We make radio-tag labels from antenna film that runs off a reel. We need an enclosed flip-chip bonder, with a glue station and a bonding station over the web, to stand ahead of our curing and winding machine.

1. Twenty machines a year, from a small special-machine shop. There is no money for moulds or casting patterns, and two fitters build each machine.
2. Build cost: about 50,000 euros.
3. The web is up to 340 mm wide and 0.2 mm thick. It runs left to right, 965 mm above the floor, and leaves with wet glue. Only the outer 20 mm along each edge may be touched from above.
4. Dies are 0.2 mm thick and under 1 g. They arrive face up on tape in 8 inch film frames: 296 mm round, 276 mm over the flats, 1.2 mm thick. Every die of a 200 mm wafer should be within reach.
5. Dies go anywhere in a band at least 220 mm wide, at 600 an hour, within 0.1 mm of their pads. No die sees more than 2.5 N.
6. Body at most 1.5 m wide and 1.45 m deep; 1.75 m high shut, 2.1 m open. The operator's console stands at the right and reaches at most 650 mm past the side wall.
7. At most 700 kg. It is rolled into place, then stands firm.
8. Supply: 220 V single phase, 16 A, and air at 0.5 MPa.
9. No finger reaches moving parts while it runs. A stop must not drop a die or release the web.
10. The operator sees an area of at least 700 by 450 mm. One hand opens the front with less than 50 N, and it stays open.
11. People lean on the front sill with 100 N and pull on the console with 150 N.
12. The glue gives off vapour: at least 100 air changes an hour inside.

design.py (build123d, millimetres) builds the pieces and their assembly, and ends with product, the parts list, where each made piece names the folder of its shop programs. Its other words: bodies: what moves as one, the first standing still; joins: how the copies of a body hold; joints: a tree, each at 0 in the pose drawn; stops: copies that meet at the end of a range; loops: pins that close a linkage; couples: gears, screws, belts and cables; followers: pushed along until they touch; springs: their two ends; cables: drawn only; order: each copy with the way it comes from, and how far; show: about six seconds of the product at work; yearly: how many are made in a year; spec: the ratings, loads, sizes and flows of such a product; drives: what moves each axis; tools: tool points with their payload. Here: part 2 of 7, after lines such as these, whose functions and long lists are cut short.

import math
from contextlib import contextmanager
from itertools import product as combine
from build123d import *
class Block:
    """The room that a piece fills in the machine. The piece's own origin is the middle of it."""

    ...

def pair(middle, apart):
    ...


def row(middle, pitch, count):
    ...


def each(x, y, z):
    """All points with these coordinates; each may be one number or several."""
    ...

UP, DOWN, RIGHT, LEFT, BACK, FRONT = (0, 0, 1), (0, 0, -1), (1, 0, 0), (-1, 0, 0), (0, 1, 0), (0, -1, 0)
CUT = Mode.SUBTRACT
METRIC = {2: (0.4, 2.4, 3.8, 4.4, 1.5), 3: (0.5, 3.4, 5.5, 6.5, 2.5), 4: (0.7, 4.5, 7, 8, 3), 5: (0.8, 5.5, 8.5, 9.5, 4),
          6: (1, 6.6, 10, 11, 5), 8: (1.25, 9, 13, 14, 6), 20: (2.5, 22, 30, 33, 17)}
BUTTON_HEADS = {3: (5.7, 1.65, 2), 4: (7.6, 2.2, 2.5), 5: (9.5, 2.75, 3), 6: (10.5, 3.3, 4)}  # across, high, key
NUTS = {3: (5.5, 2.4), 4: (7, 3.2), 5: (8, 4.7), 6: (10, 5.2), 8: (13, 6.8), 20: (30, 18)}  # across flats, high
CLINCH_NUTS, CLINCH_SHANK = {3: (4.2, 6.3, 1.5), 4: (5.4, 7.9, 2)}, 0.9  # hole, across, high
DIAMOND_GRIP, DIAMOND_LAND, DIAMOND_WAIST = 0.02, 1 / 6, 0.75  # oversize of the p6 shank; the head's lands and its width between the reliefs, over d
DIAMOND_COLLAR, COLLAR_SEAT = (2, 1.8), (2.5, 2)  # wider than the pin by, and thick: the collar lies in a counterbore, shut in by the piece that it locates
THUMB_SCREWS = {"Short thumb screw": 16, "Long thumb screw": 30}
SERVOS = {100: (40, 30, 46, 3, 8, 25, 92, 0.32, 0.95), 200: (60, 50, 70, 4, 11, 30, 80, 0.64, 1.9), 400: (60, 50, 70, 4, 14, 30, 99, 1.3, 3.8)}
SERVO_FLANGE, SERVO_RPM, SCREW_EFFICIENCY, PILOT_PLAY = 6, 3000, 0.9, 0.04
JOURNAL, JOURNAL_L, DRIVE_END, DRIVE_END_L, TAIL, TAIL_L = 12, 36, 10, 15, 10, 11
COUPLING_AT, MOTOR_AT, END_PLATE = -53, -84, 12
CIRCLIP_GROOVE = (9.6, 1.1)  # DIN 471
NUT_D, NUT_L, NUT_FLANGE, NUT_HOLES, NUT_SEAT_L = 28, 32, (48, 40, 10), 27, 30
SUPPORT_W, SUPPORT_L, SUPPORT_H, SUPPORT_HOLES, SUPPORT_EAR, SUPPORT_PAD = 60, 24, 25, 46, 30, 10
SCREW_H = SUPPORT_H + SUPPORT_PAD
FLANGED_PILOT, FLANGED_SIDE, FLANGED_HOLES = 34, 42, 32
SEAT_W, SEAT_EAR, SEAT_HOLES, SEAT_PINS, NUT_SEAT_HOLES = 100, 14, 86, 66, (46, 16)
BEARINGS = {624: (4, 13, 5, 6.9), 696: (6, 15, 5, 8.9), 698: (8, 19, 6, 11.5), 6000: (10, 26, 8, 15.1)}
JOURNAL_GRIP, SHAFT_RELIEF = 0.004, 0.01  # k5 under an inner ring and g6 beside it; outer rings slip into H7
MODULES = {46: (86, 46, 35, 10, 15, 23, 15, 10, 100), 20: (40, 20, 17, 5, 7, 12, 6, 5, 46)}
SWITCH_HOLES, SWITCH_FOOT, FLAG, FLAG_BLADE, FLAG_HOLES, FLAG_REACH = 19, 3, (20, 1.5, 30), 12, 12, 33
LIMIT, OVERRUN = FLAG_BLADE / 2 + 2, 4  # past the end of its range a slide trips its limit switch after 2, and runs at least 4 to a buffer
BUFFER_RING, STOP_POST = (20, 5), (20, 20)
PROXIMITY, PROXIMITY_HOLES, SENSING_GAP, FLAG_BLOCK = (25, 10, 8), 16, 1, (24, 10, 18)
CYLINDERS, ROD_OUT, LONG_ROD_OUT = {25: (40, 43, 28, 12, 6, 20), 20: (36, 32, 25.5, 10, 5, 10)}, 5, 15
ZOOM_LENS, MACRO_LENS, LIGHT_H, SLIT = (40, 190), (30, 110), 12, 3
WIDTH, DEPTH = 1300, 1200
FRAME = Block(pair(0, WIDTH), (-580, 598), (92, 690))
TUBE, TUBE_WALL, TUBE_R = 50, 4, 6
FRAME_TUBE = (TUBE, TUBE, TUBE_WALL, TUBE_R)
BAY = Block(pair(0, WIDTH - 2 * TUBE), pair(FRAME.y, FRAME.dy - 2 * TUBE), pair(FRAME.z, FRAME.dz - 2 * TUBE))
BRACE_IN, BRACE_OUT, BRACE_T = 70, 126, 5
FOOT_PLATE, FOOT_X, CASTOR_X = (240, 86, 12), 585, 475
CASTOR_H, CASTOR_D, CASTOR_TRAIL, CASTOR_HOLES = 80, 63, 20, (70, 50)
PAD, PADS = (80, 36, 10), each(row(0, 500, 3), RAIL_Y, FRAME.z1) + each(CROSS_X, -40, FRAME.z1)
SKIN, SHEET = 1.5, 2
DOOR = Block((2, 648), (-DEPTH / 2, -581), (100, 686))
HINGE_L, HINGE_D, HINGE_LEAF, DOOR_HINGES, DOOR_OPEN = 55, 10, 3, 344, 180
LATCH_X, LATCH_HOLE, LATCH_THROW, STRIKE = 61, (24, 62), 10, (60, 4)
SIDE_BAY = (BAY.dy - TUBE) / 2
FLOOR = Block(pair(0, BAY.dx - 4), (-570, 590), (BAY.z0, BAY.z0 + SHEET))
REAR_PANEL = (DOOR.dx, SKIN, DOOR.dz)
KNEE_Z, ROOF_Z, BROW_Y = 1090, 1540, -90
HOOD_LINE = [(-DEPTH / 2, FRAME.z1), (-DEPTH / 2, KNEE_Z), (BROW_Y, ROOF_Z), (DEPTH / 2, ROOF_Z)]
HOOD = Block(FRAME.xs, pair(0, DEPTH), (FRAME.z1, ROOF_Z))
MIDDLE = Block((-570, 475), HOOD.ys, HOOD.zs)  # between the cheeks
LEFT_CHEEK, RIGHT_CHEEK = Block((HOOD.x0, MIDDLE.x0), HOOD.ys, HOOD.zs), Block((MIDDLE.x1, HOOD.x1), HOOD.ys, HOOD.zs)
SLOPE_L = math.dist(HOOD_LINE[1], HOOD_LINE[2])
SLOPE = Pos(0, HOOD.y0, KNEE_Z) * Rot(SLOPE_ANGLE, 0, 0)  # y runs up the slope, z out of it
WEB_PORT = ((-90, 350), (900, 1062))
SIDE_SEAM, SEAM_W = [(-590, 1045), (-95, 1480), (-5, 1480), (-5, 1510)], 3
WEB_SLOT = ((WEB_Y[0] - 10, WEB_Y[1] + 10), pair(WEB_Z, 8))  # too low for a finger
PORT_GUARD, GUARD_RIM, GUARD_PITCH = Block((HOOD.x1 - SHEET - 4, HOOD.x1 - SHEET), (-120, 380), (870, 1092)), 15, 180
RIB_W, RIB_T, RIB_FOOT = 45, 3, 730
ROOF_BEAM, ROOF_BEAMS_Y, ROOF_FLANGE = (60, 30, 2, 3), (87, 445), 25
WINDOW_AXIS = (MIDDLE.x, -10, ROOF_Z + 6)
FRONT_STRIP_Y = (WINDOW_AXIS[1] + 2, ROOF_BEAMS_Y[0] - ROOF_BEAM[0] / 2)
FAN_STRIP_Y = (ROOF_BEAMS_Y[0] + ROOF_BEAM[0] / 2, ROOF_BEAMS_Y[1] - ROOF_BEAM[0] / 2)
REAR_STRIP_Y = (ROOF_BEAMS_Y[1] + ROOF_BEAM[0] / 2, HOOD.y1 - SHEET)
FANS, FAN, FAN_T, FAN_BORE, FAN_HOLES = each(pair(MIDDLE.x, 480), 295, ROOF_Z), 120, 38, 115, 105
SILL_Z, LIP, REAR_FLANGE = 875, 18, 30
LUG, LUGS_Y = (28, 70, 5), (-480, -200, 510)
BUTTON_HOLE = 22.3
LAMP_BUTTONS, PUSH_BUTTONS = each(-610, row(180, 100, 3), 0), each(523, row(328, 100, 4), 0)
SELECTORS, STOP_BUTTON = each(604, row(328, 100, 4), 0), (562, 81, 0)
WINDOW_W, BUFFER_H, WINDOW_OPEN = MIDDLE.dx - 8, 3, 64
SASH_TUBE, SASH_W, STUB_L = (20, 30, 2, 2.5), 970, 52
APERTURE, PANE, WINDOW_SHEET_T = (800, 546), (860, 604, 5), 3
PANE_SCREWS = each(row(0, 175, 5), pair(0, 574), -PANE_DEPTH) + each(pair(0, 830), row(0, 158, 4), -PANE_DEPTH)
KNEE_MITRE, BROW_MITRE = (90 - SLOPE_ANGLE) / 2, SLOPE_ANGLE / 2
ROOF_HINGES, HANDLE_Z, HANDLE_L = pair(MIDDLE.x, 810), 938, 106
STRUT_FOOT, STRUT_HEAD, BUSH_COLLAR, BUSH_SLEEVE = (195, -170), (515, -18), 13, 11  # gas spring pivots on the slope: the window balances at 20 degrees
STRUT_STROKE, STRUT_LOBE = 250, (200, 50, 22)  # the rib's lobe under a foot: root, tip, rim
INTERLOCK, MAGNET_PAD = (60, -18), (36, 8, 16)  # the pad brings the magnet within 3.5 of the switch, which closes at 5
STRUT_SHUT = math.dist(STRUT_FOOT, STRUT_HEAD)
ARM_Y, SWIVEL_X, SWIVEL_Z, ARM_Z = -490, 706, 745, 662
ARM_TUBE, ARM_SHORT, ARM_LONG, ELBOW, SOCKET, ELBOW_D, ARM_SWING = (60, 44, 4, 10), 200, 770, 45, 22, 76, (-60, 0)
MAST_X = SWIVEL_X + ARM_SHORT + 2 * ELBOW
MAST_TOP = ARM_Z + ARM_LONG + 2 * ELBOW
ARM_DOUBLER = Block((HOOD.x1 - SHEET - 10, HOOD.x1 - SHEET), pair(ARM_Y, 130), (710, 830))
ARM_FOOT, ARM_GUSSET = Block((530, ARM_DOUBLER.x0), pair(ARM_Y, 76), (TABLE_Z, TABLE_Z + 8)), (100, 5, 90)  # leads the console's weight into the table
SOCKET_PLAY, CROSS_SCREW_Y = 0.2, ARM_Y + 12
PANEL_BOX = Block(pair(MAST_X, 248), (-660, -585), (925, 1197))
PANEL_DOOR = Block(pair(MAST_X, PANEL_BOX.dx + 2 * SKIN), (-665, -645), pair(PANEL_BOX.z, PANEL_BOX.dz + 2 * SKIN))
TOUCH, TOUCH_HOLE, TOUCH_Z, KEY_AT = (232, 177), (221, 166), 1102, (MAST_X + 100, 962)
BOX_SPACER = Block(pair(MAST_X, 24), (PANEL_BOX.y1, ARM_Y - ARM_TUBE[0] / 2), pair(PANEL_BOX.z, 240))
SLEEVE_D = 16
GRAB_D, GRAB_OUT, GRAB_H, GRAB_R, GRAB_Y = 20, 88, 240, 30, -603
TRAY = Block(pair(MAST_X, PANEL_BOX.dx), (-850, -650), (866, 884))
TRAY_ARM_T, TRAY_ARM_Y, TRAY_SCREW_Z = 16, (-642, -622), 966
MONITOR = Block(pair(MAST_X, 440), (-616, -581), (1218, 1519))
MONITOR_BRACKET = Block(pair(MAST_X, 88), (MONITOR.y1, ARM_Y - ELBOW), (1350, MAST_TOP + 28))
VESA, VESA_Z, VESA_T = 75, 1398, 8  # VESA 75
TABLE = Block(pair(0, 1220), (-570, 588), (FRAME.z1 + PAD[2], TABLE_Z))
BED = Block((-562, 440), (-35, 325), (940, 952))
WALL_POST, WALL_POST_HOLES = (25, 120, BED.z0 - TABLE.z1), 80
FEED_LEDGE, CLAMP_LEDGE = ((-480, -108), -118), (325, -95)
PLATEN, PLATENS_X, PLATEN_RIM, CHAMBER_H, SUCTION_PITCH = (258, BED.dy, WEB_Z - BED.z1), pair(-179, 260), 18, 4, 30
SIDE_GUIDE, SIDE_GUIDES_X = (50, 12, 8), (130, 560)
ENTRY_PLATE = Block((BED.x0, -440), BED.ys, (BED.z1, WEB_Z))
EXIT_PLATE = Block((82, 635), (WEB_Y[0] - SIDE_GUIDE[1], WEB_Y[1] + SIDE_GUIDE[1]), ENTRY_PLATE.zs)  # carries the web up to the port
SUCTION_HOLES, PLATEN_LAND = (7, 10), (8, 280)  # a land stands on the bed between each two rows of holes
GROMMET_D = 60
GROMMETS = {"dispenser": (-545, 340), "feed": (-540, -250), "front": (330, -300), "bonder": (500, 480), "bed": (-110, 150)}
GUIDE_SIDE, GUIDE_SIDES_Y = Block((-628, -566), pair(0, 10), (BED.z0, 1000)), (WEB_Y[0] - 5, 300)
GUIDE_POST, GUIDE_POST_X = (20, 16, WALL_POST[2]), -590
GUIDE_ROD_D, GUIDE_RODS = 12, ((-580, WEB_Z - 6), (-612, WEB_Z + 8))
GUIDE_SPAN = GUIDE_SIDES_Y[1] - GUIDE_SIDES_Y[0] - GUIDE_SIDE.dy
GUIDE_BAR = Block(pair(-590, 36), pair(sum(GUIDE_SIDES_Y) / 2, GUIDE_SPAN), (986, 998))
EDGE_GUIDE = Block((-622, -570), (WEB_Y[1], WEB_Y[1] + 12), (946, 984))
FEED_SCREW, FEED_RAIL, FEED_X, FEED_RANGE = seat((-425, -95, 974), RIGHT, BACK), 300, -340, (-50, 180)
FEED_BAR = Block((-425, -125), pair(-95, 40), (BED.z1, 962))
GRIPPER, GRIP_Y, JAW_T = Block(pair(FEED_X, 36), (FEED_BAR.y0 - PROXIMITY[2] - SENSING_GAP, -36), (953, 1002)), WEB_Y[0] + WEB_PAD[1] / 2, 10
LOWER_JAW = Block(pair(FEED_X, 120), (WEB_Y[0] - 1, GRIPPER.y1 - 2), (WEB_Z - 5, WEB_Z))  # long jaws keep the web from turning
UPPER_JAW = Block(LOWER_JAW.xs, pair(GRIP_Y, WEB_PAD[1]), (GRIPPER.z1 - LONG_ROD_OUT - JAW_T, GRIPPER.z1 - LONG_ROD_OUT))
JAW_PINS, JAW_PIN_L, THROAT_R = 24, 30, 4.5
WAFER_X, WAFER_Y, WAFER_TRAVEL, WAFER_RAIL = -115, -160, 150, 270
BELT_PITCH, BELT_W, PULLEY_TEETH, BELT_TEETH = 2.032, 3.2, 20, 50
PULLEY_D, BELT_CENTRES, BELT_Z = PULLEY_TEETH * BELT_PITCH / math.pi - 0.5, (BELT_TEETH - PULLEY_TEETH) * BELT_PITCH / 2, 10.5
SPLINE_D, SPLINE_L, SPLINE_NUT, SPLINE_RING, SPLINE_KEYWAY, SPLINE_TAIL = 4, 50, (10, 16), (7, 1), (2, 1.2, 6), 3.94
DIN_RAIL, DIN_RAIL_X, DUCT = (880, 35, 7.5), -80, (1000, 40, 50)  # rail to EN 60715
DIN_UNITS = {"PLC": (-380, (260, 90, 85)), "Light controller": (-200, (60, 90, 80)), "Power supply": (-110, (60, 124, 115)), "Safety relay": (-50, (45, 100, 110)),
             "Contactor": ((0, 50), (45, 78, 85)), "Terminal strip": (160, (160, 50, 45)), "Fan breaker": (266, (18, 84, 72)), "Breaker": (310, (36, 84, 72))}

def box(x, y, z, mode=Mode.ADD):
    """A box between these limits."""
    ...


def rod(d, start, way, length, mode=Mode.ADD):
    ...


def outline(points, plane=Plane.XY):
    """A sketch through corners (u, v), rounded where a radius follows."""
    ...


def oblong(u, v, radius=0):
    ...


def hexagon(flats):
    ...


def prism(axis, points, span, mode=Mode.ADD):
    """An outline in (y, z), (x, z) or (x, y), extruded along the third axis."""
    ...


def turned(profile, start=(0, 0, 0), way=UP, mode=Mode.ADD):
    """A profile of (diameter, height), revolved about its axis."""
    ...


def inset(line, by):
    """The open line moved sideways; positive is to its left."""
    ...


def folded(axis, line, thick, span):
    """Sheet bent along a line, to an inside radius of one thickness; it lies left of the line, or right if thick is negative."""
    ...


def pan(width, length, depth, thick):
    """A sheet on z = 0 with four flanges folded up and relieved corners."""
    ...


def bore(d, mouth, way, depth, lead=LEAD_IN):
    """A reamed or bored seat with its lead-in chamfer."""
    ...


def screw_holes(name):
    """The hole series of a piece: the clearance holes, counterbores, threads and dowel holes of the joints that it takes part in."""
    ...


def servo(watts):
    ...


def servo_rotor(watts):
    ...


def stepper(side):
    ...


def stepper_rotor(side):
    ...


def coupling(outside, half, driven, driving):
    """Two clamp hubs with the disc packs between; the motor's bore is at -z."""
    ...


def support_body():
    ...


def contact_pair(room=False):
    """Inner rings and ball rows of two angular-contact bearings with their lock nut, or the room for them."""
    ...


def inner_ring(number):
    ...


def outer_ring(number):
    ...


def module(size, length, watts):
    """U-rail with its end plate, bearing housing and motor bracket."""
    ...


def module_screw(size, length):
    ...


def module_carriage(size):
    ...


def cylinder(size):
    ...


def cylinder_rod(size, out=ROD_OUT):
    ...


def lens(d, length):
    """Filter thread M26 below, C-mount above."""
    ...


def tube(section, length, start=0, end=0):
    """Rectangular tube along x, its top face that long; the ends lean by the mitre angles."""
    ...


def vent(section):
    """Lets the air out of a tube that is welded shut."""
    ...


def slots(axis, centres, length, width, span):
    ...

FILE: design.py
def hood_side(x, inward):
    """A side wall with its rear flange and the port for the web."""
    line, rear = inset(HOOD_LINE, -SHEET), HOOD.y1 - SHEET
    folded("z", [(x, 0), (x, rear), (x + inward * REAR_FLANGE, rear)], -inward * SHEET, (HOOD.z0, ROOF_Z - SHEET))
    prism("x", [line[0], (*line[1], SHEET), (*line[2], SHEET), (0, ROOF_Z - SHEET), (0, HOOD.z0)], (x, x + inward * SHEET))
    prism("x", oblong(*WEB_PORT, 3), (x, x + inward * SHEET), CUT)


def button_holes(points):
    for p in points:
        rod(BUTTON_HOLE, point(SLOPE, p), toward(SLOPE, DOWN), SHEET, CUT)


def roof_strip(y):
    low = ROOF_Z - ROOF_FLANGE
    folded("x", [(y[0], low), (y[0], ROOF_Z), (y[1], ROOF_Z), (y[1], low)], -SHEET, MIDDLE.xs)


def knuckles(middle):
    """The barrel of a hinge about z: the middle knuckle, or the outer two with the pin."""
    third = HINGE_L / 3
    if middle:
        for way in (UP, DOWN):
            rod(HINGE_D + 1, Vector(way) * (third / 2), way, third, CUT)
        Cylinder(HINGE_D / 2, third)
        Cylinder(2.55, third, mode=CUT)
    else:
        Cylinder(HINGE_D / 2, HINGE_L)
        Cylinder(HINGE_D / 2 + 0.5, third + 0.2, mode=CUT)
        Cylinder(2.5, HINGE_L)


def operator(bezel, cap, high):
    """A 22 mm panel operator (IEC 60947-5-1) with its contact block."""
    turned([(0, -38), (19, -38), (19, -14), (22, -14), (22, 0), (bezel, 0), (bezel, 2), (bezel - 3, 4), (cap + 1, 4), (cap + 1, 2), (cap, 2), (cap, high), (0, high)])


def elbow(sockets):
    """A cast elbow with legs along +x and +z; sockets gives for each leg the tube's two sizes, or None."""
    with Locations((ELBOW - 5, 0, ELBOW - 5)):
        add(revolve(Pos(5 - ELBOW, 0) * Face(Wire.make_circle(ELBOW_D / 2 - 2)), Axis((0, 0, 0), FRONT), 90, mode=Mode.PRIVATE))
        add(revolve(Pos(5 - ELBOW, 0) * Face(Wire.make_circle(17)), Axis((0, 0, 0), FRONT), 90, mode=Mode.PRIVATE), mode=CUT)
    for axis, way, socket in zip("xz", (RIGHT, UP), sockets):
        end = ELBOW + SOCKET * bool(socket)
        turned([(34, ELBOW - 5), (ELBOW_D, ELBOW - 5), (ELBOW_D, end), (34, end)], way=way)
        if socket:
            prism(axis, oblong(pair(0, socket[0] + SOCKET_PLAY), pair(0, socket[1] + SOCKET_PLAY), ARM_TUBE[3]), (ELBOW, end), CUT)


def strut_open():
    """Length of a gas spring with the window right up."""
    axis = Vector(0, *WINDOW_AXIS[1:])
    head = axis + (point(SLOPE, (0, *STRUT_HEAD)) - axis).rotate(Axis.X, -WINDOW_OPEN)
    return (head - point(SLOPE, (0, *STRUT_FOOT))).length


def pulley(bore_d):
    """MXL pulley with its hub below; a narrow boss bears on the bearing's inner ring only."""
    low, high = pair(BELT_Z, BELT_W + 0.8)
    turned([(bore_d, 0), (8.5, 0), (8.5, 1), (14, 1), (14, low - 1), (16, low - 1), (16, low), (PULLEY_D, low), (PULLEY_D, high), (16, high), (16, high + 1), (bore_d, high + 1)])
    with Locations((0, 0, BELT_Z)), PolarLocations(PULLEY_D / 2, PULLEY_TEETH):
        Box(1.3, 1, high - low, mode=CUT)


def nozzle(length, thread):
    turned([(0.4, 0), (1, 0), (5, length - 4), (7, length - 4), (7, length), (thread, length), (thread, length + 4), (1.2, length + 4), (1.2, 4), (0.4, 2)])


def ground_steps(d, ends, journals):
    """A shaft as (diameter, from, to): it has the press size only under its bearings."""
    marks = sorted({*ends, *(z for journal in journals for z in journal)})
    return [(round(d + (JOURNAL_GRIP if span in journals else -SHAFT_RELIEF), 3), *span) for span in zip(marks, marks[1:])]


def ball_tracks(span, play, mode):
    """The two tracks of a ball spline, or the rows of balls in them"""
    for y in pair(0, SPLINE_D):
        box(pair(0, 1.2 - play), pair(y, 0.8 - play), span, mode)


def thumb_screw(length):
    turned([(0, -length), (3.2, -length), (4, 0.4 - length), (4, 0), (8, 0), (8, 6), (16, 6), (16, 9.5), (0, 9.5)])


def case(wide, high, deep, foot=0):
    """A control unit that stands out along z, with its vents and its raised front."""
    box(pair(0, wide), pair(0, high), (foot, deep))
    box(pair(0, 0.6 * wide), pair(-high / 8, high / 2), (deep, deep + 8))
    with Locations(*each(0, high / 2, row(deep / 2 + 5, deep / 8, 5))):
        Box(0.7 * wide, 4, 3, mode=CUT)


def eared_case(wide, high, deep):
    case(wide, high, deep)
    box(pair(0, wide), pair(0, high + 28), (0, 3))


def din_case(name):
    """Its foot snaps over the lips of a 35 mm rail."""
    (wide, high, deep), (_, across, top) = DIN_UNITS[name][1], DIN_RAIL
    case(wide, high, deep, top)
    for side in (-1, 1):
        y = side * across / 2
        prism("x", [(y, top), (y, top - 1), (y - side * 0.5, top - 1), (y, top - 4), (y + side * 1.5, top - 4), (y + side * 1.5, top)], pair(0, min(wide, 40)))


# ---------------------------------------------------------------- Fasteners


def make_cap_screw(d, length):
    head, key, tip = METRIC[d][2], METRIC[d][4], min(0.12 * d, 0.6)
    with BuildPart() as piece:
        turned([(0, -length), (d - 2 * tip, -length), (d, tip - length), (d, 0), (head, 0), (head, 0.9 * d), (head - 0.2 * d, d), (0, d)])
        prism("z", hexagon(key), (0.45 * d, d), CUT)
    return piece.part


def make_button_screw(d, length):
    (head, high, key), tip = BUTTON_HEADS[d], min(0.12 * d, 0.6)
    with BuildPart() as piece:
        turned([(0, -length), (d - 2 * tip, -length), (d, tip - length), (d, 0), (head, 0), (head, 0.15 * high), (0.8 * head, 0.65 * high), (0.5 * head, high), (0, high)])
        prism("z", hexagon(key), (0.4 * high, high), CUT)
    return piece.part


def make_set_screw(d, length):
    with BuildPart() as piece:
        turned([(0, -length), (0.76 * d, -length), (d, 0.12 * d - length), (d, 0), (0, 0)])
        prism("z", hexagon(d / 2), (-0.39 * length, 0), CUT)
    return piece.part


def make_nut(d):
    with BuildPart() as piece:
        prism("z", hexagon(NUTS[d][0]), (0, NUTS[d][1]))
        Hole(d / 2)
    return piece.part


def make_clinch_nut(d):
    shank, across, high = CLINCH_NUTS[d]
    with BuildPart() as piece:
        turned([(d, -CLINCH_SHANK), (shank, -CLINCH_SHANK), (shank, 0), (across, 0), (across, high), (d, high)])
    return piece.part


def make_dowel(d, length):
    with BuildPart() as piece:
        rod(d, (0, 0, 0), UP, length)
        chamfer(piece.edges().filter_by(GeomType.CIRCLE), d / 10)
    return piece.part


def make_diamond_pin(d, length, head):
    shank, foot, tip, land = d + DIAMOND_GRIP, head - length, d / 10, DIAMOND_LAND * d / 2
    collar, low, high = d + DIAMOND_COLLAR[0], -COLLAR_SEAT[1], DIAMOND_COLLAR[1] - COLLAR_SEAT[1]
    with BuildPart() as piece:
        turned([(0, foot), (d - 2 * tip, foot), (shank, foot + tip), (shank, low), (collar, low), (collar, high), (d, high), (d, head - tip), (d - 2 * tip, head), (0, head)])
        for side in (-1, 1):  # relieved toward the round pin
            prism("z", [(side * land, -d / 2), (side * d, -d / 2), (side * d, d / 2), (side * land, d / 2), (side * DIAMOND_WAIST * d / 2, 0)], (high, head), CUT)
    return piece.part


def make_short_thumb_screw():
    with BuildPart() as piece:
        thumb_screw(THUMB_SCREWS["Short thumb screw"])
    return piece.part


def make_long_thumb_screw():
    with BuildPart() as piece:
        thumb_screw(THUMB_SCREWS["Long thumb screw"])
    return piece.part


# ---------------------------------------------------------------- Motors, screws, guides and other units


def make_servo_100_w():
    with BuildPart() as piece:
        servo(100)
        screw_holes("Servo 100 W")
    return piece.part


def make_rotor_100_w():
    with BuildPart() as piece:
        servo_rotor(100)
    return piece.part


def make_servo_200_w():
    with BuildPart() as piece:
        servo(200)
        screw_holes("Servo 200 W")
    return piece.part


def make_rotor_200_w():
    with BuildPart() as piece:
        servo_rotor(200)
    return piece.part


def make_servo_400_w():
    with BuildPart() as piece:
        servo(400)
        screw_holes("Servo 400 W")
    return piece.part


def make_rotor_400_w():
    with BuildPart() as piece:
        servo_rotor(400)
    return piece.part


def make_stepper_42():
    with BuildPart() as piece:
        stepper(42)
        screw_holes("Stepper 42")
    return piece.part


def make_stepper_rotor_42():
    with BuildPart() as piece:
        stepper_rotor(42)
    return piece.part


def make_stepper_20():
    with BuildPart() as piece:
        stepper(20)
        screw_holes("Stepper 20")
    return piece.part


def make_stepper_rotor_20():
    with BuildPart() as piece:
        stepper_rotor(20)
    return piece.part


def make_coupling_5x8():
    with BuildPart() as piece:
        coupling(20, 12, 5, 8)
    return piece.part


def make_coupling_10x8():
    with BuildPart() as piece:
        coupling(28, 15, DRIVE_END, 8)
    return piece.part


def make_coupling_10x11():
    with BuildPart() as piece:
        coupling(28, 15, DRIVE_END, 11)
    return piece.part


def make_coupling_10x14():
    with BuildPart() as piece:
        coupling(28, 15, DRIVE_END, 14)
    return piece.part


def make_fixed_support():
    with BuildPart() as piece:
        support_body()
        contact_pair(room=True)
        screw_holes("Fixed support")
    return piece.part


def make_fixed_support_bearings():
    with BuildPart() as piece:
        contact_pair()
    return piece.part


def make_flanged_support():
    with BuildPart() as piece:
        rod(FLANGED_PILOT - PILOT_PLAY, (0, 0, 0), DOWN, END_PLATE)
        prism("z", oblong(pair(0, FLANGED_SIDE), pair(0, FLANGED_SIDE), 4), (-SUPPORT_L, -END_PLATE))
        contact_pair(room=True)
        screw_holes("Flanged support")
    return piece.part


def make_flanged_support_bearings():
    with BuildPart() as piece:
        contact_pair()
    return piece.part


def make_floating_support():
    with BuildPart() as piece:
        support_body()
        bore(BEARINGS[6000][1], (0, 0, -SUPPORT_L), UP, SUPPORT_L)
        screw_holes("Floating support")
    return piece.part


def make_end_buffer():
    with BuildPart() as piece:
        turned(oblong((BUFFER_RING[0], 28), (0, BUFFER_RING[1])))
    return piece.part


def make_tail_buffer():
    with BuildPart() as piece:
        turned(oblong((BUFFER_RING[0], 34), (-BUFFER_RING[1], 0)))
    return piece.part


def make_stop_post():
    with BuildPart() as piece:
        across, high = STOP_POST
        turned([(0, -12), (7, -12), (8, -11.5), (8, 0), (across, 0), (across, high, 1), (0, high)])
        prism("z", hexagon(6), (high - 5, high), CUT)
    return piece.part


def make_circlip():
    with BuildPart() as piece:
        with BuildSketch():
            with Locations((0, 0.4)):
                Circle(6.2)
            with Locations((0, -5.5)):
                RectangleRounded(8.4, 5, 1.5)
            Circle(CIRCLIP_GROOVE[0] / 2, mode=CUT)
            with Locations((0, -6.2)):
                Rectangle(2.4, 5, mode=CUT)
                with GridLocations(5.4, 1, 2, 1):
                    Circle(0.75, mode=CUT)
        extrude(amount=1)
    return piece.part


def make_inner_ring_6000():
    with BuildPart() as piece:
        inner_ring(6000)
    return piece.part


def make_outer_ring_6000():
    with BuildPart() as piece:
        outer_ring(6000)
    return piece.part


def make_inner_ring_698():
    with BuildPart() as piece:
        inner_ring(698)
    return piece.part


def make_outer_ring_698():
    with BuildPart() as piece:
        outer_ring(698)
    return piece.part


def make_inner_ring_696():
    with BuildPart() as piece:
        inner_ring(696)
    return piece.part


def make_outer_ring_696():
    with BuildPart() as piece:
        outer_ring(696)
    return piece.part


def make_inner_ring_624():
    with BuildPart() as piece:
        inner_ring(624)
    return piece.part


def make_outer_ring_624():
    with BuildPart() as piece:
        outer_ring(624)
    return piece.part


def make_slotted_switch():
    with BuildPart() as piece:
        box(pair(0, 12), pair(0, 26), (0, SWITCH_FOOT))
        box(pair(0, 7), pair(0, 12), (0, 15))
        box(pair(0, 7), pair(0, 5), (6, 15), CUT)
        screw_holes("Slotted switch")
    return piece.part


def make_camera():
    with BuildPart() as piece:
        prism("z", oblong(pair(0, 34), pair(0, 34), 6), (0, 38))
        rod(25.4, (0, 0, 0), UP, 5, CUT)
        rod(12, (0, 0, 38), UP, 6)  # keyed M12 socket
    return piece.part


def make_zoom_lens():
    with BuildPart() as piece:
        lens(*ZOOM_LENS)
    return piece.part


def make_macro_lens():
    with BuildPart() as piece:
        lens(*MACRO_LENS)
    return piece.part


def make_ring_light():
    with BuildPart() as piece:
        turned([(26, 0), (44, 0), (44, -LIGHT_H), (40, -LIGHT_H), (26, -6)])
    return piece.part


def make_hose_fitting():
    with BuildPart() as piece:
        turned([(2.5, -3.5), (5, -3.5), (5, 0), (9, 0), (9, 11), (7, 11), (7, 14), (4.1, 14), (4.1, 4), (2.5, 4)])
    return piece.part


def make_throttle():
    with BuildPart() as piece:
        turned([(2, -3.5), (5, -3.5), (5, 0), (9, 0), (9, 16), (4.1, 16), (4.1, 6), (2, 6)])
    return piece.part


def make_flag():
    with BuildPart() as piece:
        half = [(FLAG[0] / 2, 5, 1.5), (FLAG[0] / 2, -5), (FLAG_BLADE / 2, -9), (FLAG_BLADE / 2, 5 - FLAG[2], 1.5)]
        prism("y", half + [(-x, *rest) for x, *rest in half[::-1]], (0, FLAG[1]))
        screw_holes("Flag")
    return piece.part


def make_flag_block():
    with BuildPart() as piece:
        Box(*FLAG_BLOCK)
        screw_holes("Flag block")
    return piece.part


def make_proximity_switch():
    with BuildPart() as piece:
        box(pair(0, PROXIMITY[0]), pair(0, PROXIMITY[1]), (0, PROXIMITY[2]))
        screw_holes("Proximity switch")
    return piece.part


def make_support_pad():
    with BuildPart() as piece:
        box(pair(0, SUPPORT_W), (-SCREW_H, -SUPPORT_H), (-SUPPORT_L, 0))
        screw_holes("Support pad")
    return piece.part


def make_motor_seat():
    with BuildPart() as piece:
        ear, side = SEAT_EAR - SCREW_H, 32
        half = [(SEAT_W / 2, -SCREW_H), (SEAT_W / 2, ear), (side, ear, 3.5), (side, side, 4)]
        prism("z", half + [(-x, *rest) for x, *rest in half[::-1]], (0, END_PLATE))
        bore(SERVOS[400][1], (0, 0, 0), UP, END_PLATE)
        screw_holes("Motor seat")
    return piece.part


def make_traverse_nut_seat():
    with BuildPart() as piece:
        box(pair(0, SUPPORT_W), (-22, SCREW_H), (0, NUT_SEAT_L))
        bore(NUT_D, (0, 0, 0), UP, NUT_SEAT_L)
        screw_holes("Traverse nut seat")
    return piece.part


# ---------------------------------------------------------------- Base frame and cabinet


def make_corner_post():
    with BuildPart() as piece:
        tube(FRAME_TUBE, FRAME.dz)
        screw_holes("Corner post")
    return piece.part


def make_middle_post():
    with BuildPart() as piece:
        tube(FRAME_TUBE, BAY.dz)
        vent(FRAME_TUBE)
    return piece.part


def make_bottom_rail():
    with BuildPart() as piece:
        tube(FRAME_TUBE, BAY.dx)
        for x in (-FOOT_X, FOOT_X):  # room for the stems of the feet
            rod(22, (x, 0, -TUBE / 2), UP, TUBE_WALL, CUT)
        screw_holes("Bottom rail")
    return piece.part


def make_top_rail():
    with BuildPart() as piece:
        tube(FRAME_TUBE, BAY.dx)
        vent(FRAME_TUBE)
        screw_holes("Top rail")
    return piece.part


def make_side_rail():
    with BuildPart() as piece:
        tube(FRAME_TUBE, BAY.dy)
        vent(FRAME_TUBE)
        screw_holes("Side rail")
    return piece.part


def make_cross_rail():
    with BuildPart() as piece:
        tube(FRAME_TUBE, BAY.dy)
        vent(FRAME_TUBE)
        screw_holes("Cross rail")
    return piece.part


def make_frame_brace():
    with BuildPart() as piece:
        prism("z", [(BRACE_IN, 0), (BRACE_OUT, 0), (0, BRACE_OUT), (0, BRACE_IN)], pair(0, BRACE_T))
    return piece.part


def make_door_strike():
    with BuildPart() as piece:
        Box(*STRIKE, BAY.dz)
    return piece.part


def make_foot_plate():
    with BuildPart() as piece:
        Box(*FOOT_PLATE)
        fillet(piece.edges().filter_by(Axis.Z), 5)
        screw_holes("Foot plate")
    return piece.part


def make_table_pad():
    with BuildPart() as piece:
        Box(*PAD)
        fillet(piece.edges().filter_by(Axis.Z), 5)
        screw_holes("Table pad")
    return piece.part


def make_side_panel():
    with BuildPart() as piece:
        Box(SKIN, SIDE_BAY, BAY.dz)
    return piece.part


def make_rear_panel():
    with BuildPart() as piece:
        Box(*REAR_PANEL)
        fillet(piece.edges().filter_by(Axis.Y), 3)
        slots("y", combine(row(0, 110, 3), row(130, 16, 6)), 90, 6, pair(0, SKIN))
        screw_holes("Rear panel")
    return piece.part


def make_cabinet_floor():
    with BuildPart() as piece:
        Box(*FLOOR.size)
        slots("z", combine(row(0, 110, 3), row(-120, 16, 5)), 90, 6, pair(0, SHEET))  # cooling air
        screw_holes("Cabinet floor")
    return piece.part


def make_cabinet_door():
    with BuildPart() as piece:
        pan(DOOR.dx, DOOR.dz, DOOR.dy, SKIN)
        box(pair(LATCH_X - DOOR.x, LATCH_HOLE[0]), pair(0, LATCH_HOLE[1]), (0, SKIN), CUT)
        screw_holes("Cabinet door")
    return piece.part


def make_door_hinge():
    with BuildPart() as piece:
        box((-HINGE_LEAF, 0), (0, 55), pair(0, HINGE_L))
        box((0, 11), (0, 7), pair(0, HINGE_L / 3))  # the stop
        knuckles(middle=False)
        screw_holes("Door hinge")
    return piece.part


def make_door_hinge_leaf():
    with BuildPart() as piece:
        box((-26, 0), (0, HINGE_LEAF), pair(0, HINGE_L))
        knuckles(middle=True)
        screw_holes("Door hinge leaf")
    return piece.part


def make_door_latch():
    with BuildPart() as piece:
        prism("z", oblong(pair(0, 30), pair(0, 70), 2), (SKIN, SKIN + 2))
        box(pair(0, LATCH_HOLE[0]), pair(0, LATCH_HOLE[1]), (-2, 45))
        for side in (-1, 1):  # barbs that catch the door's skin
            y = side * LATCH_HOLE[1] / 2
            prism("x", [(y, 0), (y + side * 0.5, 0), (y, -2)], pair(0, 10))
        box(pair(0, LATCH_HOLE[0] - 3), pair(0, LATCH_HOLE[1] - 3), (0, 20), CUT)
        box(pair(0, 16), pair(0, 40), (-2, -1), CUT)
        rod(11, (0, 0, -2), UP, 22)  # the lock's cylinder, with its keyway
        box(pair(0, 1.6), pair(0, 7), (-2, 12), CUT)
        box(pair(0, 24), pair(0, 16.2), (30.1, 41.3), CUT)
        box(pair(0, LATCH_THROW + 4), pair(0, 24.2), (30.1, 35.3), CUT)
    return piece.part


def make_latch_bolt():
    with BuildPart() as piece:
        prism("y", [(-39, 30.2), (10, 30.2), (10, 41.2), (-29, 41.2), (-39, 31)], pair(0, 16))  # the ramp is longer than the 8 that the bolt catches by
        box(pair(-LATCH_THROW / 2, 4), pair(0, 24), (30.2, 35.2))
    return piece.part


def make_levelling_foot():
    with BuildPart() as piece:
        turned([(0, 0), (70, 0), (70, 12, 3), (36, 22), (20, 22), (20, 133), (18, 134), (0, 134)])
        prism("z", hexagon(24), (22, 34))
    return piece.part


def make_castor_plate():
    with BuildPart() as piece:
        prism("z", oblong(pair(0, 92), pair(0, 70), 8), (-4, 0))
        turned([(0, -4), (56, -4), (56, -8), (16, -8), (16, -11.1), (24, -11.1), (24, -14), (0, -14)])
        screw_holes("Castor plate")
    return piece.part


def make_castor_fork():
    with BuildPart() as piece:
        axle = CASTOR_D / 2 - CASTOR_H
        turned([(16.2, -8), (60, -8), (60, -14), (24.2, -14), (24.2, -11), (16.2, -11)])
        for y in pair(0, 39):
            prism("y", [(-20, -13), (20, -13), (8 - CASTOR_TRAIL, axle - 10, 6), (-12 - CASTOR_TRAIL, axle - 10, 6)], pair(y, 4))
        rod(10, (-CASTOR_TRAIL, -24, axle), BACK, 48)
    return piece.part


def make_castor_wheel():
    with BuildPart() as piece:
        turned([(10.2, -17.3), (CASTOR_D, -17.3, 3), (CASTOR_D, 17.3, 3), (10.2, 17.3)], (-CASTOR_TRAIL, 0, CASTOR_D / 2 - CASTOR_H), BACK)
    return piece.part


# ---------------------------------------------------------------- Hood


def make_left_side():
    with BuildPart() as piece:
        with Locations(LEFT_CHEEK.home):
            hood_side(HOOD.x0, 1)
        screw_holes("Left side")
    return piece.part


def make_right_side():
    with BuildPart() as piece:
        with Locations(RIGHT_CHEEK.home):
            hood_side(HOOD.x1, -1)
            prism("x", inset(SIDE_SEAM, SEAM_W / 2) + inset(SIDE_SEAM, -SEAM_W / 2)[::-1], (HOOD.x1 - SHEET, HOOD.x1), CUT)
            rod(30, (HOOD.x1, ARM_Y, SWIVEL_Z + 32), LEFT, SHEET, CUT)  # console cables
        screw_holes("Right side")
    return piece.part


def make_port_guard():
    with BuildPart() as piece:
        Box(*PORT_GUARD.size)
        fillet(piece.edges().filter_by(Axis.X), 5)
        slot = Block(PORT_GUARD.xs, *WEB_SLOT)
        with BuildSketch(Plane.YZ), Locations((slot.y - PORT_GUARD.y, slot.z - PORT_GUARD.z)):
            SlotOverall(slot.dy, slot.dz)
        extrude(amount=slot.dx, both=True, mode=CUT)
        screw_holes("Port guard")
    return piece.part


def make_guard_stud():
    with BuildPart() as piece:
        turned([(0, 0), (4, 0), (4, 11.5), (3.1, 12), (0, 12)])
    return piece.part


def make_left_cheek():
    with BuildPart() as piece:
        with Locations(LEFT_CHEEK.home):
            folded("x", HOOD_LINE, -SHEET, LEFT_CHEEK.xs)
            button_holes(LAMP_BUTTONS)
    return piece.part


def make_right_cheek():
    with BuildPart() as piece:
        with Locations(RIGHT_CHEEK.home):
            folded("x", HOOD_LINE, -SHEET, RIGHT_CHEEK.xs)
            button_holes([*PUSH_BUTTONS, *SELECTORS, STOP_BUTTON])
    return piece.part


def make_cheek_rib():
    with BuildPart() as piece:
        line, (along, depth), (root, tip, rim) = [(HOOD.y0, RIB_FOOT), *HOOD_LINE[1:3], (HOOD.y1 - SHEET, ROOF_Z)], STRUT_FOOT, STRUT_LOBE
        outer, inner = inset(line, -SHEET), inset(line, -RIB_W)
        corners = [(root / 2, -RIB_W), (tip / 2, depth - rim), (-tip / 2, depth - rim), (-root / 2, -RIB_W)]
        lobe = [(p.Y, p.Z, 20) for p in (point(SLOPE, (0, along + y, z)) for y, z in corners)]
        with Locations(HOOD.home):
            prism("x", [outer[0], (*outer[1], SHEET), (*outer[2], SHEET), outer[3], inner[3], (*inner[2], 20), *lobe, (*inner[1], 20), inner[0]], pair(0, RIB_T))
        screw_holes("Cheek rib")
    return piece.part


def make_roof_beam():
    with BuildPart() as piece:
        tube(ROOF_BEAM, MIDDLE.dx)
        vent(ROOF_BEAM)
    return piece.part


def make_front_roof_strip():
    with BuildPart() as piece:
        with Locations(MIDDLE.home):
            roof_strip(FRONT_STRIP_Y)
        screw_holes("Front roof strip")
    return piece.part


def make_fan_roof_strip():
    with BuildPart() as piece:
        with Locations(MIDDLE.home):
            roof_strip(FAN_STRIP_Y)
            for centre in FANS:
                rod(FAN_BORE, centre, DOWN, SHEET, CUT)
        screw_holes("Fan roof strip")
    return piece.part


def make_rear_roof_strip():
    with BuildPart() as piece:
        with Locations(MIDDLE.home):
            roof_strip(REAR_STRIP_Y)
        screw_holes("Rear roof strip")
    return piece.part


def make_front_panel():
    with BuildPart() as piece:
        with Locations(MIDDLE.home):
            folded("x", [(HOOD.y0 + LIP, HOOD.z0), (HOOD.y0, HOOD.z0), (HOOD.y0, SILL_Z), (HOOD.y0 + LIP, SILL_Z)], -SHEET, MIDDLE.xs)
    return piece.part


def make_hood_back():
    with BuildPart() as piece:
        Box(WIDTH, SHEET, HOOD.dz - SHEET)
        slots("y", combine(row(0, 110, 6), row(-300, 16, 4)), 90, 6, pair(0, SHEET))  # air for the fans
        screw_holes("Hood back")
    return piece.part


def make_hood_lug():
    with BuildPart() as piece:
        Box(*LUG)
        screw_holes("Hood lug")
    return piece.part


def make_arm_doubler():
    with BuildPart() as piece:
        Box(*ARM_DOUBLER.size)
        fillet(piece.edges().filter_by(Axis.X), 8)
        with Locations(ARM_DOUBLER.home):
            rod(30, (ARM_DOUBLER.x1, ARM_Y, SWIVEL_Z + 32), LEFT, ARM_DOUBLER.dx, CUT)
        screw_holes("Arm doubler")
    return piece.part


def make_arm_foot():
    with BuildPart() as piece:
        Box(*ARM_FOOT.size)
        screw_holes("Arm foot")
    return piece.part


def make_arm_gusset():
    with BuildPart() as piece:
        long, thick, high = ARM_GUSSET
        prism("y", [(-8, 0), (0, 8), (0, high), (-10, high), (-long, 10), (-long, 0)], pair(0, thick))
    return piece.part


def make_fan():
    with BuildPart() as piece:
        prism("z", oblong(pair(0, FAN), pair(0, FAN), 6), (-FAN_T, 0))
        rod(FAN_BORE, (0, 0, 0), DOWN, FAN_T, CUT)
        box(pair(0, FAN - 2), pair(0, 5), (-4, 0))
        box(pair(0, 5), pair(0, FAN - 2), (-4, 0))
        turned([(0, 0), (44, 0), (44, -5), (8, -5), (8, -12), (36, -12), (36, -28), (0, -28)])
        screw_holes("Fan")
    return piece.part


def make_fan_rotor():
    with BuildPart() as piece:
        turned([(8.2, -6), (52, -6), (52, -35), (0, -35), (0, -28.1), (37, -28.1), (37, -11.9), (8.2, -11.9)])
        with Locations((0, 0, -20)), PolarLocations(38, 5):
            Box(32, 34, 1.5, rotation=(40, 0, 0))
    return piece.part


def make_fan_guard():
    with BuildPart() as piece:
        for d in row(72, 17.6, 6):
            turned(oblong((d - 4, d + 4), (0, 3)))
        with PolarLocations(0, 2, 45, 180):
            box(pair(0, FAN_HOLES * math.sqrt(2)), pair(0, 4), (0, 3))
        with PolarLocations(FAN / 2 - 2, 4):
            box(pair(0, 3), pair(0, FAN_HOLES), (0, 3))
        for corner in each(pair(0, FAN_HOLES), pair(0, FAN_HOLES), 0):
            rod(15, corner, UP, 3)
        screw_holes("Fan guard")
    return piece.part


def make_push_button():
    with BuildPart() as piece:
        operator(26, 17, 5)
    return piece.part


def make_selector():
    with BuildPart() as piece:
        operator(30, 21, 5)
        prism("z", oblong(pair(0, 6), pair(0, 20), 2), (5, 14))
    return piece.part


def make_stop_button():
    with BuildPart() as piece:
        operator(27, 20, 9)
    return piece.part


def make_emergency_stop():
    with BuildPart() as piece:
        operator(30, 20, 16)
        turned([(0, 16), (40, 16), (40, 26, 5), (0, 28)])
    return piece.part


def make_panel_nut():
    with BuildPart() as piece:
        prism("z", hexagon(26), (0, 4))
        Hole(11)
    return piece.part


# ---------------------------------------------------------------- Lift-up window


def make_window_skin():
    with BuildPart() as piece:
        low = SILL_Z + BUFFER_H
        with Locations(MIDDLE.home):
            folded("x", [(HOOD.y0 + LIP, low), (HOOD.y0, low), *HOOD_LINE[1:3], (BROW_Y + STUB_L, ROOF_Z)], -SHEET, pair(MIDDLE.x, WINDOW_W))
            box(pair(MIDDLE.x, SASH_W), HOOD.ys, (KNEE_Z - 3, ROOF_Z), CUT)
            for x in pair(MIDDLE.x, SASH_W - SASH_TUBE[0]):  # the stubs lie flush in these slots
                box(pair(x, SASH_TUBE[0]), HOOD.ys, (KNEE_Z - STUB_L, ROOF_Z), CUT)
        screw_holes("Window skin")
    return piece.part


def make_window_top():
    with BuildPart() as piece:
        rear, joint_y = WINDOW_AXIS[1] - 2, BROW_Y + STUB_L
        with Locations(MIDDLE.home):
            folded("x", [(joint_y, ROOF_Z), (rear, ROOF_Z), (rear, ROOF_Z - LIP)], -SHEET, pair(MIDDLE.x, WINDOW_W))
            box(pair(MIDDLE.x, SASH_W - 2 * SASH_TUBE[0]), (BROW_Y + 3, joint_y), (ROOF_Z - SHEET, ROOF_Z))
        screw_holes("Window top")
    return piece.part


def make_left_stile():
    with BuildPart() as piece:
        tube(SASH_TUBE, SLOPE_L, KNEE_MITRE, BROW_MITRE)
        screw_holes("Left stile")
    return piece.part


def make_right_stile():
    with BuildPart() as piece:
        tube(SASH_TUBE, SLOPE_L, KNEE_MITRE, BROW_MITRE)
        screw_holes("Right stile")
    return piece.part


def make_sash_rail():
    with BuildPart() as piece:
        tube(SASH_TUBE, SASH_W - 2 * SASH_TUBE[0])
        vent(SASH_TUBE)
    return piece.part


def make_knee_stub():
    with BuildPart() as piece:
        tube(SASH_TUBE, STUB_L, end=KNEE_MITRE)
    return piece.part


def make_brow_stub():
    with BuildPart() as piece:
        tube(SASH_TUBE, STUB_L, start=BROW_MITRE)
    return piece.part


def make_window_sheet():
    with BuildPart() as piece:
        Box(SASH_W - 2 * SASH_TUBE[0], SLOPE_L - 2 * SASH_TUBE[0], WINDOW_SHEET_T)
        prism("z", oblong(pair(0, APERTURE[0]), pair(0, APERTURE[1]), 2), pair(0, WINDOW_SHEET_T), CUT)
        screw_holes("Window sheet")
    return piece.part


def make_pane():
    with BuildPart() as piece:
        Box(*PANE)
        fillet(piece.edges().filter_by(Axis.Z), 3)
        with Locations(*[p[:2] for p in PANE_SCREWS]):
            Hole(3)  # oversize, so that the pane can grow
    return piece.part

def make_pane_bezel():
    with BuildPart() as piece:
        Box(*PANE[:2], SHEET)
        fillet(piece.edges().filter_by(Axis.Z), 3)
        prism("z", oblong(pair(0, APERTURE[0]), pair(0, APERTURE[1]), 2), pair(0, SHEET), CUT)
        screw_holes("Pane bezel")
    return piece.part


def make_pivot_bush():
    with BuildPart() as piece:
        end = BUSH_COLLAR + BUSH_SLEEVE
        turned([(5, 0), (15, 0), (16, 0.5), (16, BUSH_COLLAR), (8, BUSH_COLLAR), (8, end - 0.3), (7.4, end), (5, end)])
        screw_holes("Pivot bush")
    return piece.part


def make_roof_hinge():
    with BuildPart() as piece:
        box((0, 27), (-6, -2), pair(0, HINGE_L))
        box((0, 3), (-6, -4), pair(0, HINGE_L), CUT)
        knuckles(middle=False)
        screw_holes("Roof hinge")
    return piece.part


def make_roof_hinge_leaf():
    with BuildPart() as piece:
        box((-27, 0), (-6, -2), pair(0, HINGE_L))
        box((-3, 0), (-6, -4), pair(0, HINGE_L), CUT)
        prism("z", [(-14, -2), (0, -2), (-2, 4.4)], pair(0, HINGE_L / 3))  # the web behind the knuckle
        knuckles(middle=True)
        screw_holes("Roof hinge leaf")
    return piece.part


def make_bow_handle():
    with BuildPart() as piece:
        with BuildLine() as path:
            FilletPolyline((-HANDLE_L / 2, 0), (-HANDLE_L / 2, -34), (HANDLE_L / 2, -34), (HANDLE_L / 2, 0), radius=12)
        with BuildSketch(Plane(origin=path.line @ 0, z_dir=path.line % 0)):
            Circle(5)
        sweep()
        screw_holes("Bow handle")
    return piece.part


def make_bumper():
    with BuildPart() as piece:
        turned([(0, 0), (10, 0), (8.4, -BUFFER_H), (0, -BUFFER_H)])
    return piece.part


def strut_piston():
    """Where the piston lies in the barrel with the window shut."""
    back = 24 + STRUT_STROKE - (strut_open() - STRUT_SHUT)
    return back, back + 10


def make_gas_spring():
    """Hangs rod down, so that its oil damps the end of the stroke; that end is the window's open stop."""
    with BuildPart() as piece:
        guide = strut_piston()[1] + strut_open() - STRUT_SHUT
        turned([(0, 6), (9, 6), (9, 20), (18, 20), (18, guide + 15), (8.2, guide + 15), (8.2, guide), (15.2, guide), (15.2, 24), (0, 24)])
        turned(oblong((8.1, 16), (-5, 5)), way=RIGHT)
    return piece.part


def make_gas_spring_rod():
    with BuildPart() as piece:
        back, face = strut_piston()
        turned([(0, back), (15, back), (15, face), (8, face), (8, STRUT_SHUT - 6), (0, STRUT_SHUT - 6)])
        turned(oblong((8.1, 16), (-5, 5)), (0, 0, STRUT_SHUT), RIGHT)
    return piece.part


def make_window_switch():
    with BuildPart() as piece:
        box(pair(0, 36), (0, 13), pair(0, 26))
        screw_holes("Window switch")
    return piece.part


def make_magnet_pad():
    with BuildPart() as piece:
        box(pair(0, MAGNET_PAD[0]), (-MAGNET_PAD[1], 0), pair(0, MAGNET_PAD[2]))
        screw_holes("Magnet pad")
    return piece.part


def make_window_magnet():
    with BuildPart() as piece:
        box(pair(0, 36), (0, 13), pair(0, 26))
        screw_holes("Window magnet")
    return piece.part


# ---------------------------------------------------------------- Console


def make_wall_swivel():
    with BuildPart() as piece:
        wall = HOOD.x1 - SWIVEL_X
        prism("x", oblong(pair(0, 116), (-25, 58), 4), (wall, wall + 10))
        box((wall, 0), pair(0, 62), (0, 58))
        rod(ELBOW_D, (0, 0, 0), UP, 58)
        turned([(0, 0), (50.1, 0), (50.1, 8), (58.2, 8), (58.2, 14.1), (44, 14.1), (44, 50), (0, 50)], mode=CUT)
        rod(30, (wall, 0, 32), RIGHT, -wall, CUT)
        add(revolve(outline(oblong((28, 34), (8, 14.1)), Plane.XZ), Axis((0, 0, 0), DOWN), 10 - ARM_SWING[0], mode=Mode.PRIVATE), mode=CUT)  # track of the stop lug
        for x in (-18, 12):  # screws of the cap
            rod(6, (x, 0, 58), DOWN, 1.5, CUT)
        screw_holes("Wall swivel")
    return piece.part


def make_swivel_elbow():
    with BuildPart() as piece:
        with Locations((0, 0, ARM_Z - SWIVEL_Z)):
            elbow([ARM_TUBE[:2], None])
        foot = ARM_Z + ELBOW - SWIVEL_Z
        turned([(34, foot), (70, foot), (70, -14), (ELBOW_D, -14), (ELBOW_D, 0), (50, 0), (50, 8), (58, 8), (58, 14), (34, 14)])
        add(revolve(outline(oblong((28, 33), (8, 14)), Plane.XZ), Axis((0, 0, 0), DOWN), 10, mode=Mode.PRIVATE))
        screw_holes("Swivel elbow")
    return piece.part


def make_arm_elbow():
    with BuildPart() as piece:
        elbow([ARM_TUBE[:2], ARM_TUBE[1::-1]])
        screw_holes("Arm elbow")
    return piece.part


def make_head_elbow():
    with BuildPart() as piece:
        elbow([None, ARM_TUBE[:2]])
        screw_holes("Head elbow")
    return piece.part


def make_arm_tube():
    with BuildPart() as piece:
        tube(ARM_TUBE, ARM_SHORT)
        screw_holes("Arm tube")
    return piece.part


def make_mast_tube():
    with BuildPart() as piece:
        tube(ARM_TUBE, ARM_LONG)
        screw_holes("Mast tube")
    return piece.part


def make_hole_plug():
    with BuildPart() as piece:
        wall = ARM_TUBE[2]
        turned([(0, 1.2), (13, 1.2), (14, 0), (10.9, 0), (10.9, -wall), (11.6, -wall), (10.4, -wall - 2), (9.4, -wall - 2), (9.4, 0), (0, 0)])
        with PolarLocations(0, 2, 0, 180):
            box(pair(0, 14), pair(0, 2.5), (-wall - 2, 0), CUT)
    return piece.part


def make_box_spacer():
    with BuildPart() as piece:
        Box(*BOX_SPACER.size)
        screw_holes("Box spacer")
    return piece.part


def make_cable_sleeve():
    with BuildPart() as piece:
        turned(oblong((SLEEVE_D - 3, SLEEVE_D - 0.1), (0, BOX_SPACER.dy + 12)))
    return piece.part


def make_panel_box():
    with BuildPart() as piece:
        pan(PANEL_BOX.dx, PANEL_BOX.dz, PANEL_BOX.dy, SHEET)
        screw_holes("Panel box")
    return piece.part


def make_panel_door():
    with BuildPart() as piece:
        pan(PANEL_DOOR.dx, PANEL_DOOR.dz, PANEL_DOOR.dy, SKIN)
        box(pair(0, TOUCH_HOLE[0]), pair(PANEL_DOOR.z - TOUCH_Z, TOUCH_HOLE[1]), (0, SKIN), CUT)
        rod(BUTTON_HOLE, (KEY_AT[0] - MAST_X, PANEL_DOOR.z - KEY_AT[1], 0), UP, SKIN, CUT)
        screw_holes("Panel door")
    return piece.part


def make_grab_handle():
    with BuildPart() as piece:
        with BuildLine() as path:
            FilletPolyline((0, -GRAB_H / 2), (GRAB_OUT, -GRAB_H / 2), (GRAB_OUT, GRAB_H / 2), (0, GRAB_H / 2), radius=GRAB_R)
        with BuildSketch(Plane(origin=path.line @ 0, z_dir=path.line % 0)):
            Circle(GRAB_D / 2)
            Circle(GRAB_D / 2 - SHEET, mode=CUT)
        sweep()
    return piece.part


def make_touch_panel():
    with BuildPart() as piece:
        prism("z", oblong(pair(0, TOUCH[0]), pair(0, TOUCH[1]), 4), (0, 6))
        box(pair(0, TOUCH_HOLE[0] - 0.2), pair(0, TOUCH_HOLE[1] - 0.2), (-40, 0))
        for side in (-1, 1):  # clips behind the door
            y = side * (TOUCH_HOLE[1] / 2 - 0.1)
            prism("x", [(y, -SKIN), (y + side * 0.6, -SKIN), (y, -SKIN - 5)], pair(0, 60))
        box(pair(0, 184), pair(0, 140), (5, 6), CUT)
        box(pair(0, 165), pair(0, 125), (3, 5), CUT)
    return piece.part


def make_touch_screen():
    with BuildPart() as piece:
        box(pair(0, 162), pair(0, 122), (3, 4.5))
    return piece.part


def make_key_switch():
    with BuildPart() as piece:
        turned([(0, -18), (22, -18), (22, 0), (26, 0), (23, 4), (0, 4)])
        box(pair(0, 2), pair(0, 10), (0, 4), CUT)
    return piece.part


def make_tray_arm():
    with BuildPart() as piece:
        (front, rear), top = TRAY_ARM_Y, TRAY_SCREW_Z + 12
        with Locations((0, -rear, -TRAY.z0)):
            prism("x", [(TRAY.y0 - 5, TRAY.z0, 4), (rear, TRAY.z0, 12), (rear, top, 8), (front, top, 8), (front, TRAY.z1 + 2, 9), (TRAY.y0 - 5, TRAY.z1 + 2, 4)], pair(0, TRAY_ARM_T))
        screw_holes("Tray arm")
    return piece.part


def make_keyboard_tray():
    with BuildPart() as piece:
        pan(*TRAY.size, SKIN)
        screw_holes("Keyboard tray")
    return piece.part


def make_monitor_bracket():
    with BuildPart() as piece:
        b = MONITOR_BRACKET
        shoulder, (left, right) = 2 * VESA_Z - b.z0, pair(MAST_X, 2 * (b.z1 - MAST_TOP))
        with Locations(b.home):
            prism("y", [(b.x0, b.z0), (b.x1, b.z0), (b.x1, shoulder), (right, shoulder + 20, 20), (right, b.z1), (left, b.z1), (left, shoulder + 20, 20), (b.x0, shoulder)], b.ys)
            box(b.xs, (b.y0 + VESA_T, b.y1), (b.z0, 2 * MAST_TOP - b.z1), CUT)
            rod(20, (MAST_X, b.y1, MAST_TOP), FRONT, b.dy, CUT)  # the monitor's cable
        screw_holes("Monitor bracket")
    return piece.part


def make_monitor():
    with BuildPart() as piece:
        Box(*MONITOR.size)
        chamfer(piece.edges(), 2)
        box(pair(0, MONITOR.dx - 33), (-MONITOR.dy / 2, 4 - MONITOR.dy / 2), pair(0, MONITOR.dz - 33), CUT)
        screw_holes("Monitor")
    return piece.part


def make_monitor_screen():
    with BuildPart() as piece:
        box(pair(0, MONITOR.dx - 36), (2 - MONITOR.dy / 2, 4 - MONITOR.dy / 2), pair(0, MONITOR.dz - 36))
    return piece.part


# ---------------------------------------------------------------- Table and web path


def make_table_plate():
    with BuildPart() as piece:
        Box(*TABLE.size)
        fillet(piece.edges().filter_by(Axis.Z), 10)
        with Locations(TABLE.home):
            for x, y in GROMMETS.values():
                rod(GROMMET_D, (x, y, TABLE.z1), DOWN, TABLE.dz, CUT)
        screw_holes("Table plate")
    return piece.part


def make_grommet():
    with BuildPart() as piece:
        turned([(54, -TABLE.dz - 3), (GROMMET_D - 1, -TABLE.dz - 3), (GROMMET_D + 1.4, -TABLE.dz), (GROMMET_D, -TABLE.dz), (GROMMET_D, 0), (68, 0), (66, 3), (54, 3)])
    return piece.part


def make_wall_post():
    with BuildPart() as piece:
        Box(*WALL_POST)
        screw_holes("Wall post")
    return piece.part


def make_bed():
    with BuildPart() as piece:
        ((left, right), front), (start, ledge) = FEED_LEDGE, CLAMP_LEDGE
        with Locations(BED.home):
            prism("z", [(BED.x0, BED.y0), (left, BED.y0, 9), (left, front), (right, front), (right, BED.y0, 9), (start, BED.y0, 9), (start, ledge), (BED.x1, ledge), (BED.x1, BED.y1), (BED.x0, BED.y1)], BED.zs)
        screw_holes("Bed")
    return piece.part


def make_vacuum_platen():
    """Its rim goes on the bed with flange sealant."""
    with BuildPart() as piece:
        chamber = (-PLATEN[2] / 2, CHAMBER_H - PLATEN[2] / 2)
        Box(*PLATEN)
        prism("z", oblong(pair(0, PLATEN[0] - 2 * PLATEN_RIM), pair(0, PLATEN[1] - 2 * PLATEN_RIM), 10), chamber, CUT)
        for x in row(0, SUCTION_PITCH, SUCTION_HOLES[0] - 1):
            prism("z", oblong(pair(x, PLATEN_LAND[0]), pair(0, PLATEN_LAND[1]), 3), chamber)
        with Locations((0, -15)), GridLocations(SUCTION_PITCH, SUCTION_PITCH, *SUCTION_HOLES):
            Hole(1.1)
        screw_holes("Vacuum platen")
    return piece.part


def make_entry_plate():
    with BuildPart() as piece:
        Box(*ENTRY_PLATE.size)
        screw_holes("Entry plate")
    return piece.part


def make_exit_plate():
    with BuildPart() as piece:
        Box(*EXIT_PLATE.size)
        screw_holes("Exit plate")
    return piece.part


def make_side_guide():
    with BuildPart() as piece:
        Box(*SIDE_GUIDE)
        chamfer(piece.edges().filter_by(Axis.Z), 3)  # leads the web's edge in
        screw_holes("Side guide")
    return piece.part


def make_guide_post():
    with BuildPart() as piece:
        Box(*GUIDE_POST)
        screw_holes("Guide post")
    return piece.part


def make_guide_side():
    with BuildPart() as piece:
        Box(*GUIDE_SIDE.size)
        fillet(piece.edges().filter_by(Axis.Y).group_by(Axis.Z)[-1], 4)
        screw_holes("Guide side")
    return piece.part


def make_guide_bar():
    with BuildPart() as piece:
        Box(*GUIDE_BAR.size)
        screw_holes("Guide bar")
    return piece.part


def make_guide_rod():
    with BuildPart() as piece:
        rod(GUIDE_ROD_D, (-GUIDE_SPAN / 2, 0, 0), RIGHT, GUIDE_SPAN)
        screw_holes("Guide rod")
    return piece.part


def make_edge_guide():
    with BuildPart() as piece:
        Box(*EDGE_GUIDE.size)
        fillet(piece.edges().filter_by(Axis.Y), 3)
        with Locations(EDGE_GUIDE.home):
            for x, z in GUIDE_RODS:
                rod(GUIDE_ROD_D + 0.2, (x, EDGE_GUIDE.y0, z), BACK, EDGE_GUIDE.dy, CUT)
        screw_holes("Edge guide")
    return piece.part


def make_feed_bar():
    with BuildPart() as piece:
        Box(*FEED_BAR.size)
        screw_holes("Feed bar")
    return piece.part


def make_feed_module():
    with BuildPart() as piece:
        module(20, FEED_RAIL, 100)
        screw_holes("Feed module")
    return piece.part


def make_feed_module_screw():
    with BuildPart() as piece:
        module_screw(20, FEED_RAIL)
    return piece.part


def make_feed_module_nut():
    with BuildPart() as piece:
        module_carriage(20)
        screw_holes("Feed module nut")
    return piece.part


def make_feed_buffer():
    with BuildPart() as piece:
        rod(8, (0, 0, 0), UP, FEED_X + FEED_RANGE[0] - FEED_BAR.x0 - MODULES[20][8] / 2 - OVERRUN)
    return piece.part


def make_gripper_body():
    with BuildPart() as piece:
        g, j, back, throat = GRIPPER, LOWER_JAW, FEED_BAR.y1 + 2, LOWER_JAW.y0 - THROAT_R
        low, high = g.z1 - 2 * JAW_T, g.z1 - JAW_T
        with Locations(g.home):
            prism("x", [(g.y0, low), (back, low, THROAT_R), (back, g.z0), (j.y1, g.z0), (j.y1, j.z0), (throat, j.z0, THROAT_R), (throat, high, THROAT_R), (g.y1, high), (g.y1, g.z1), (g.y0, g.z1)], g.xs)
            rod(12, (g.x, GRIP_Y, g.z1), DOWN, g.dz, CUT)  # for the piston rod, and for its screw from below
        screw_holes("Gripper body")
    return piece.part


def make_gripper_cylinder():
    with BuildPart() as piece:
        cylinder(20)
        screw_holes("Gripper cylinder")
    return piece.part


def make_gripper_piston():
    with BuildPart() as piece:
        cylinder_rod(20, LONG_ROD_OUT)
        screw_holes("Gripper piston")
    return piece.part


def make_upper_jaw():
    with BuildPart() as piece:
        Box(*UPPER_JAW.size)
        with GridLocations(JAW_PINS, 0, 2, 1):  # slides on two pins
            Hole(2.1)
        screw_holes("Upper jaw")
    return piece.part


def make_lower_jaw():
    with BuildPart() as piece:
        Box(*LOWER_JAW.size)
        screw_holes("Lower jaw")
    return piece.part


# ---------------------------------------------------------------- Wafer table


def make_wafer_module():
    with BuildPart() as piece:
        module(46, WAFER_RAIL, 100)
        screw_holes("Wafer module")
    return piece.part
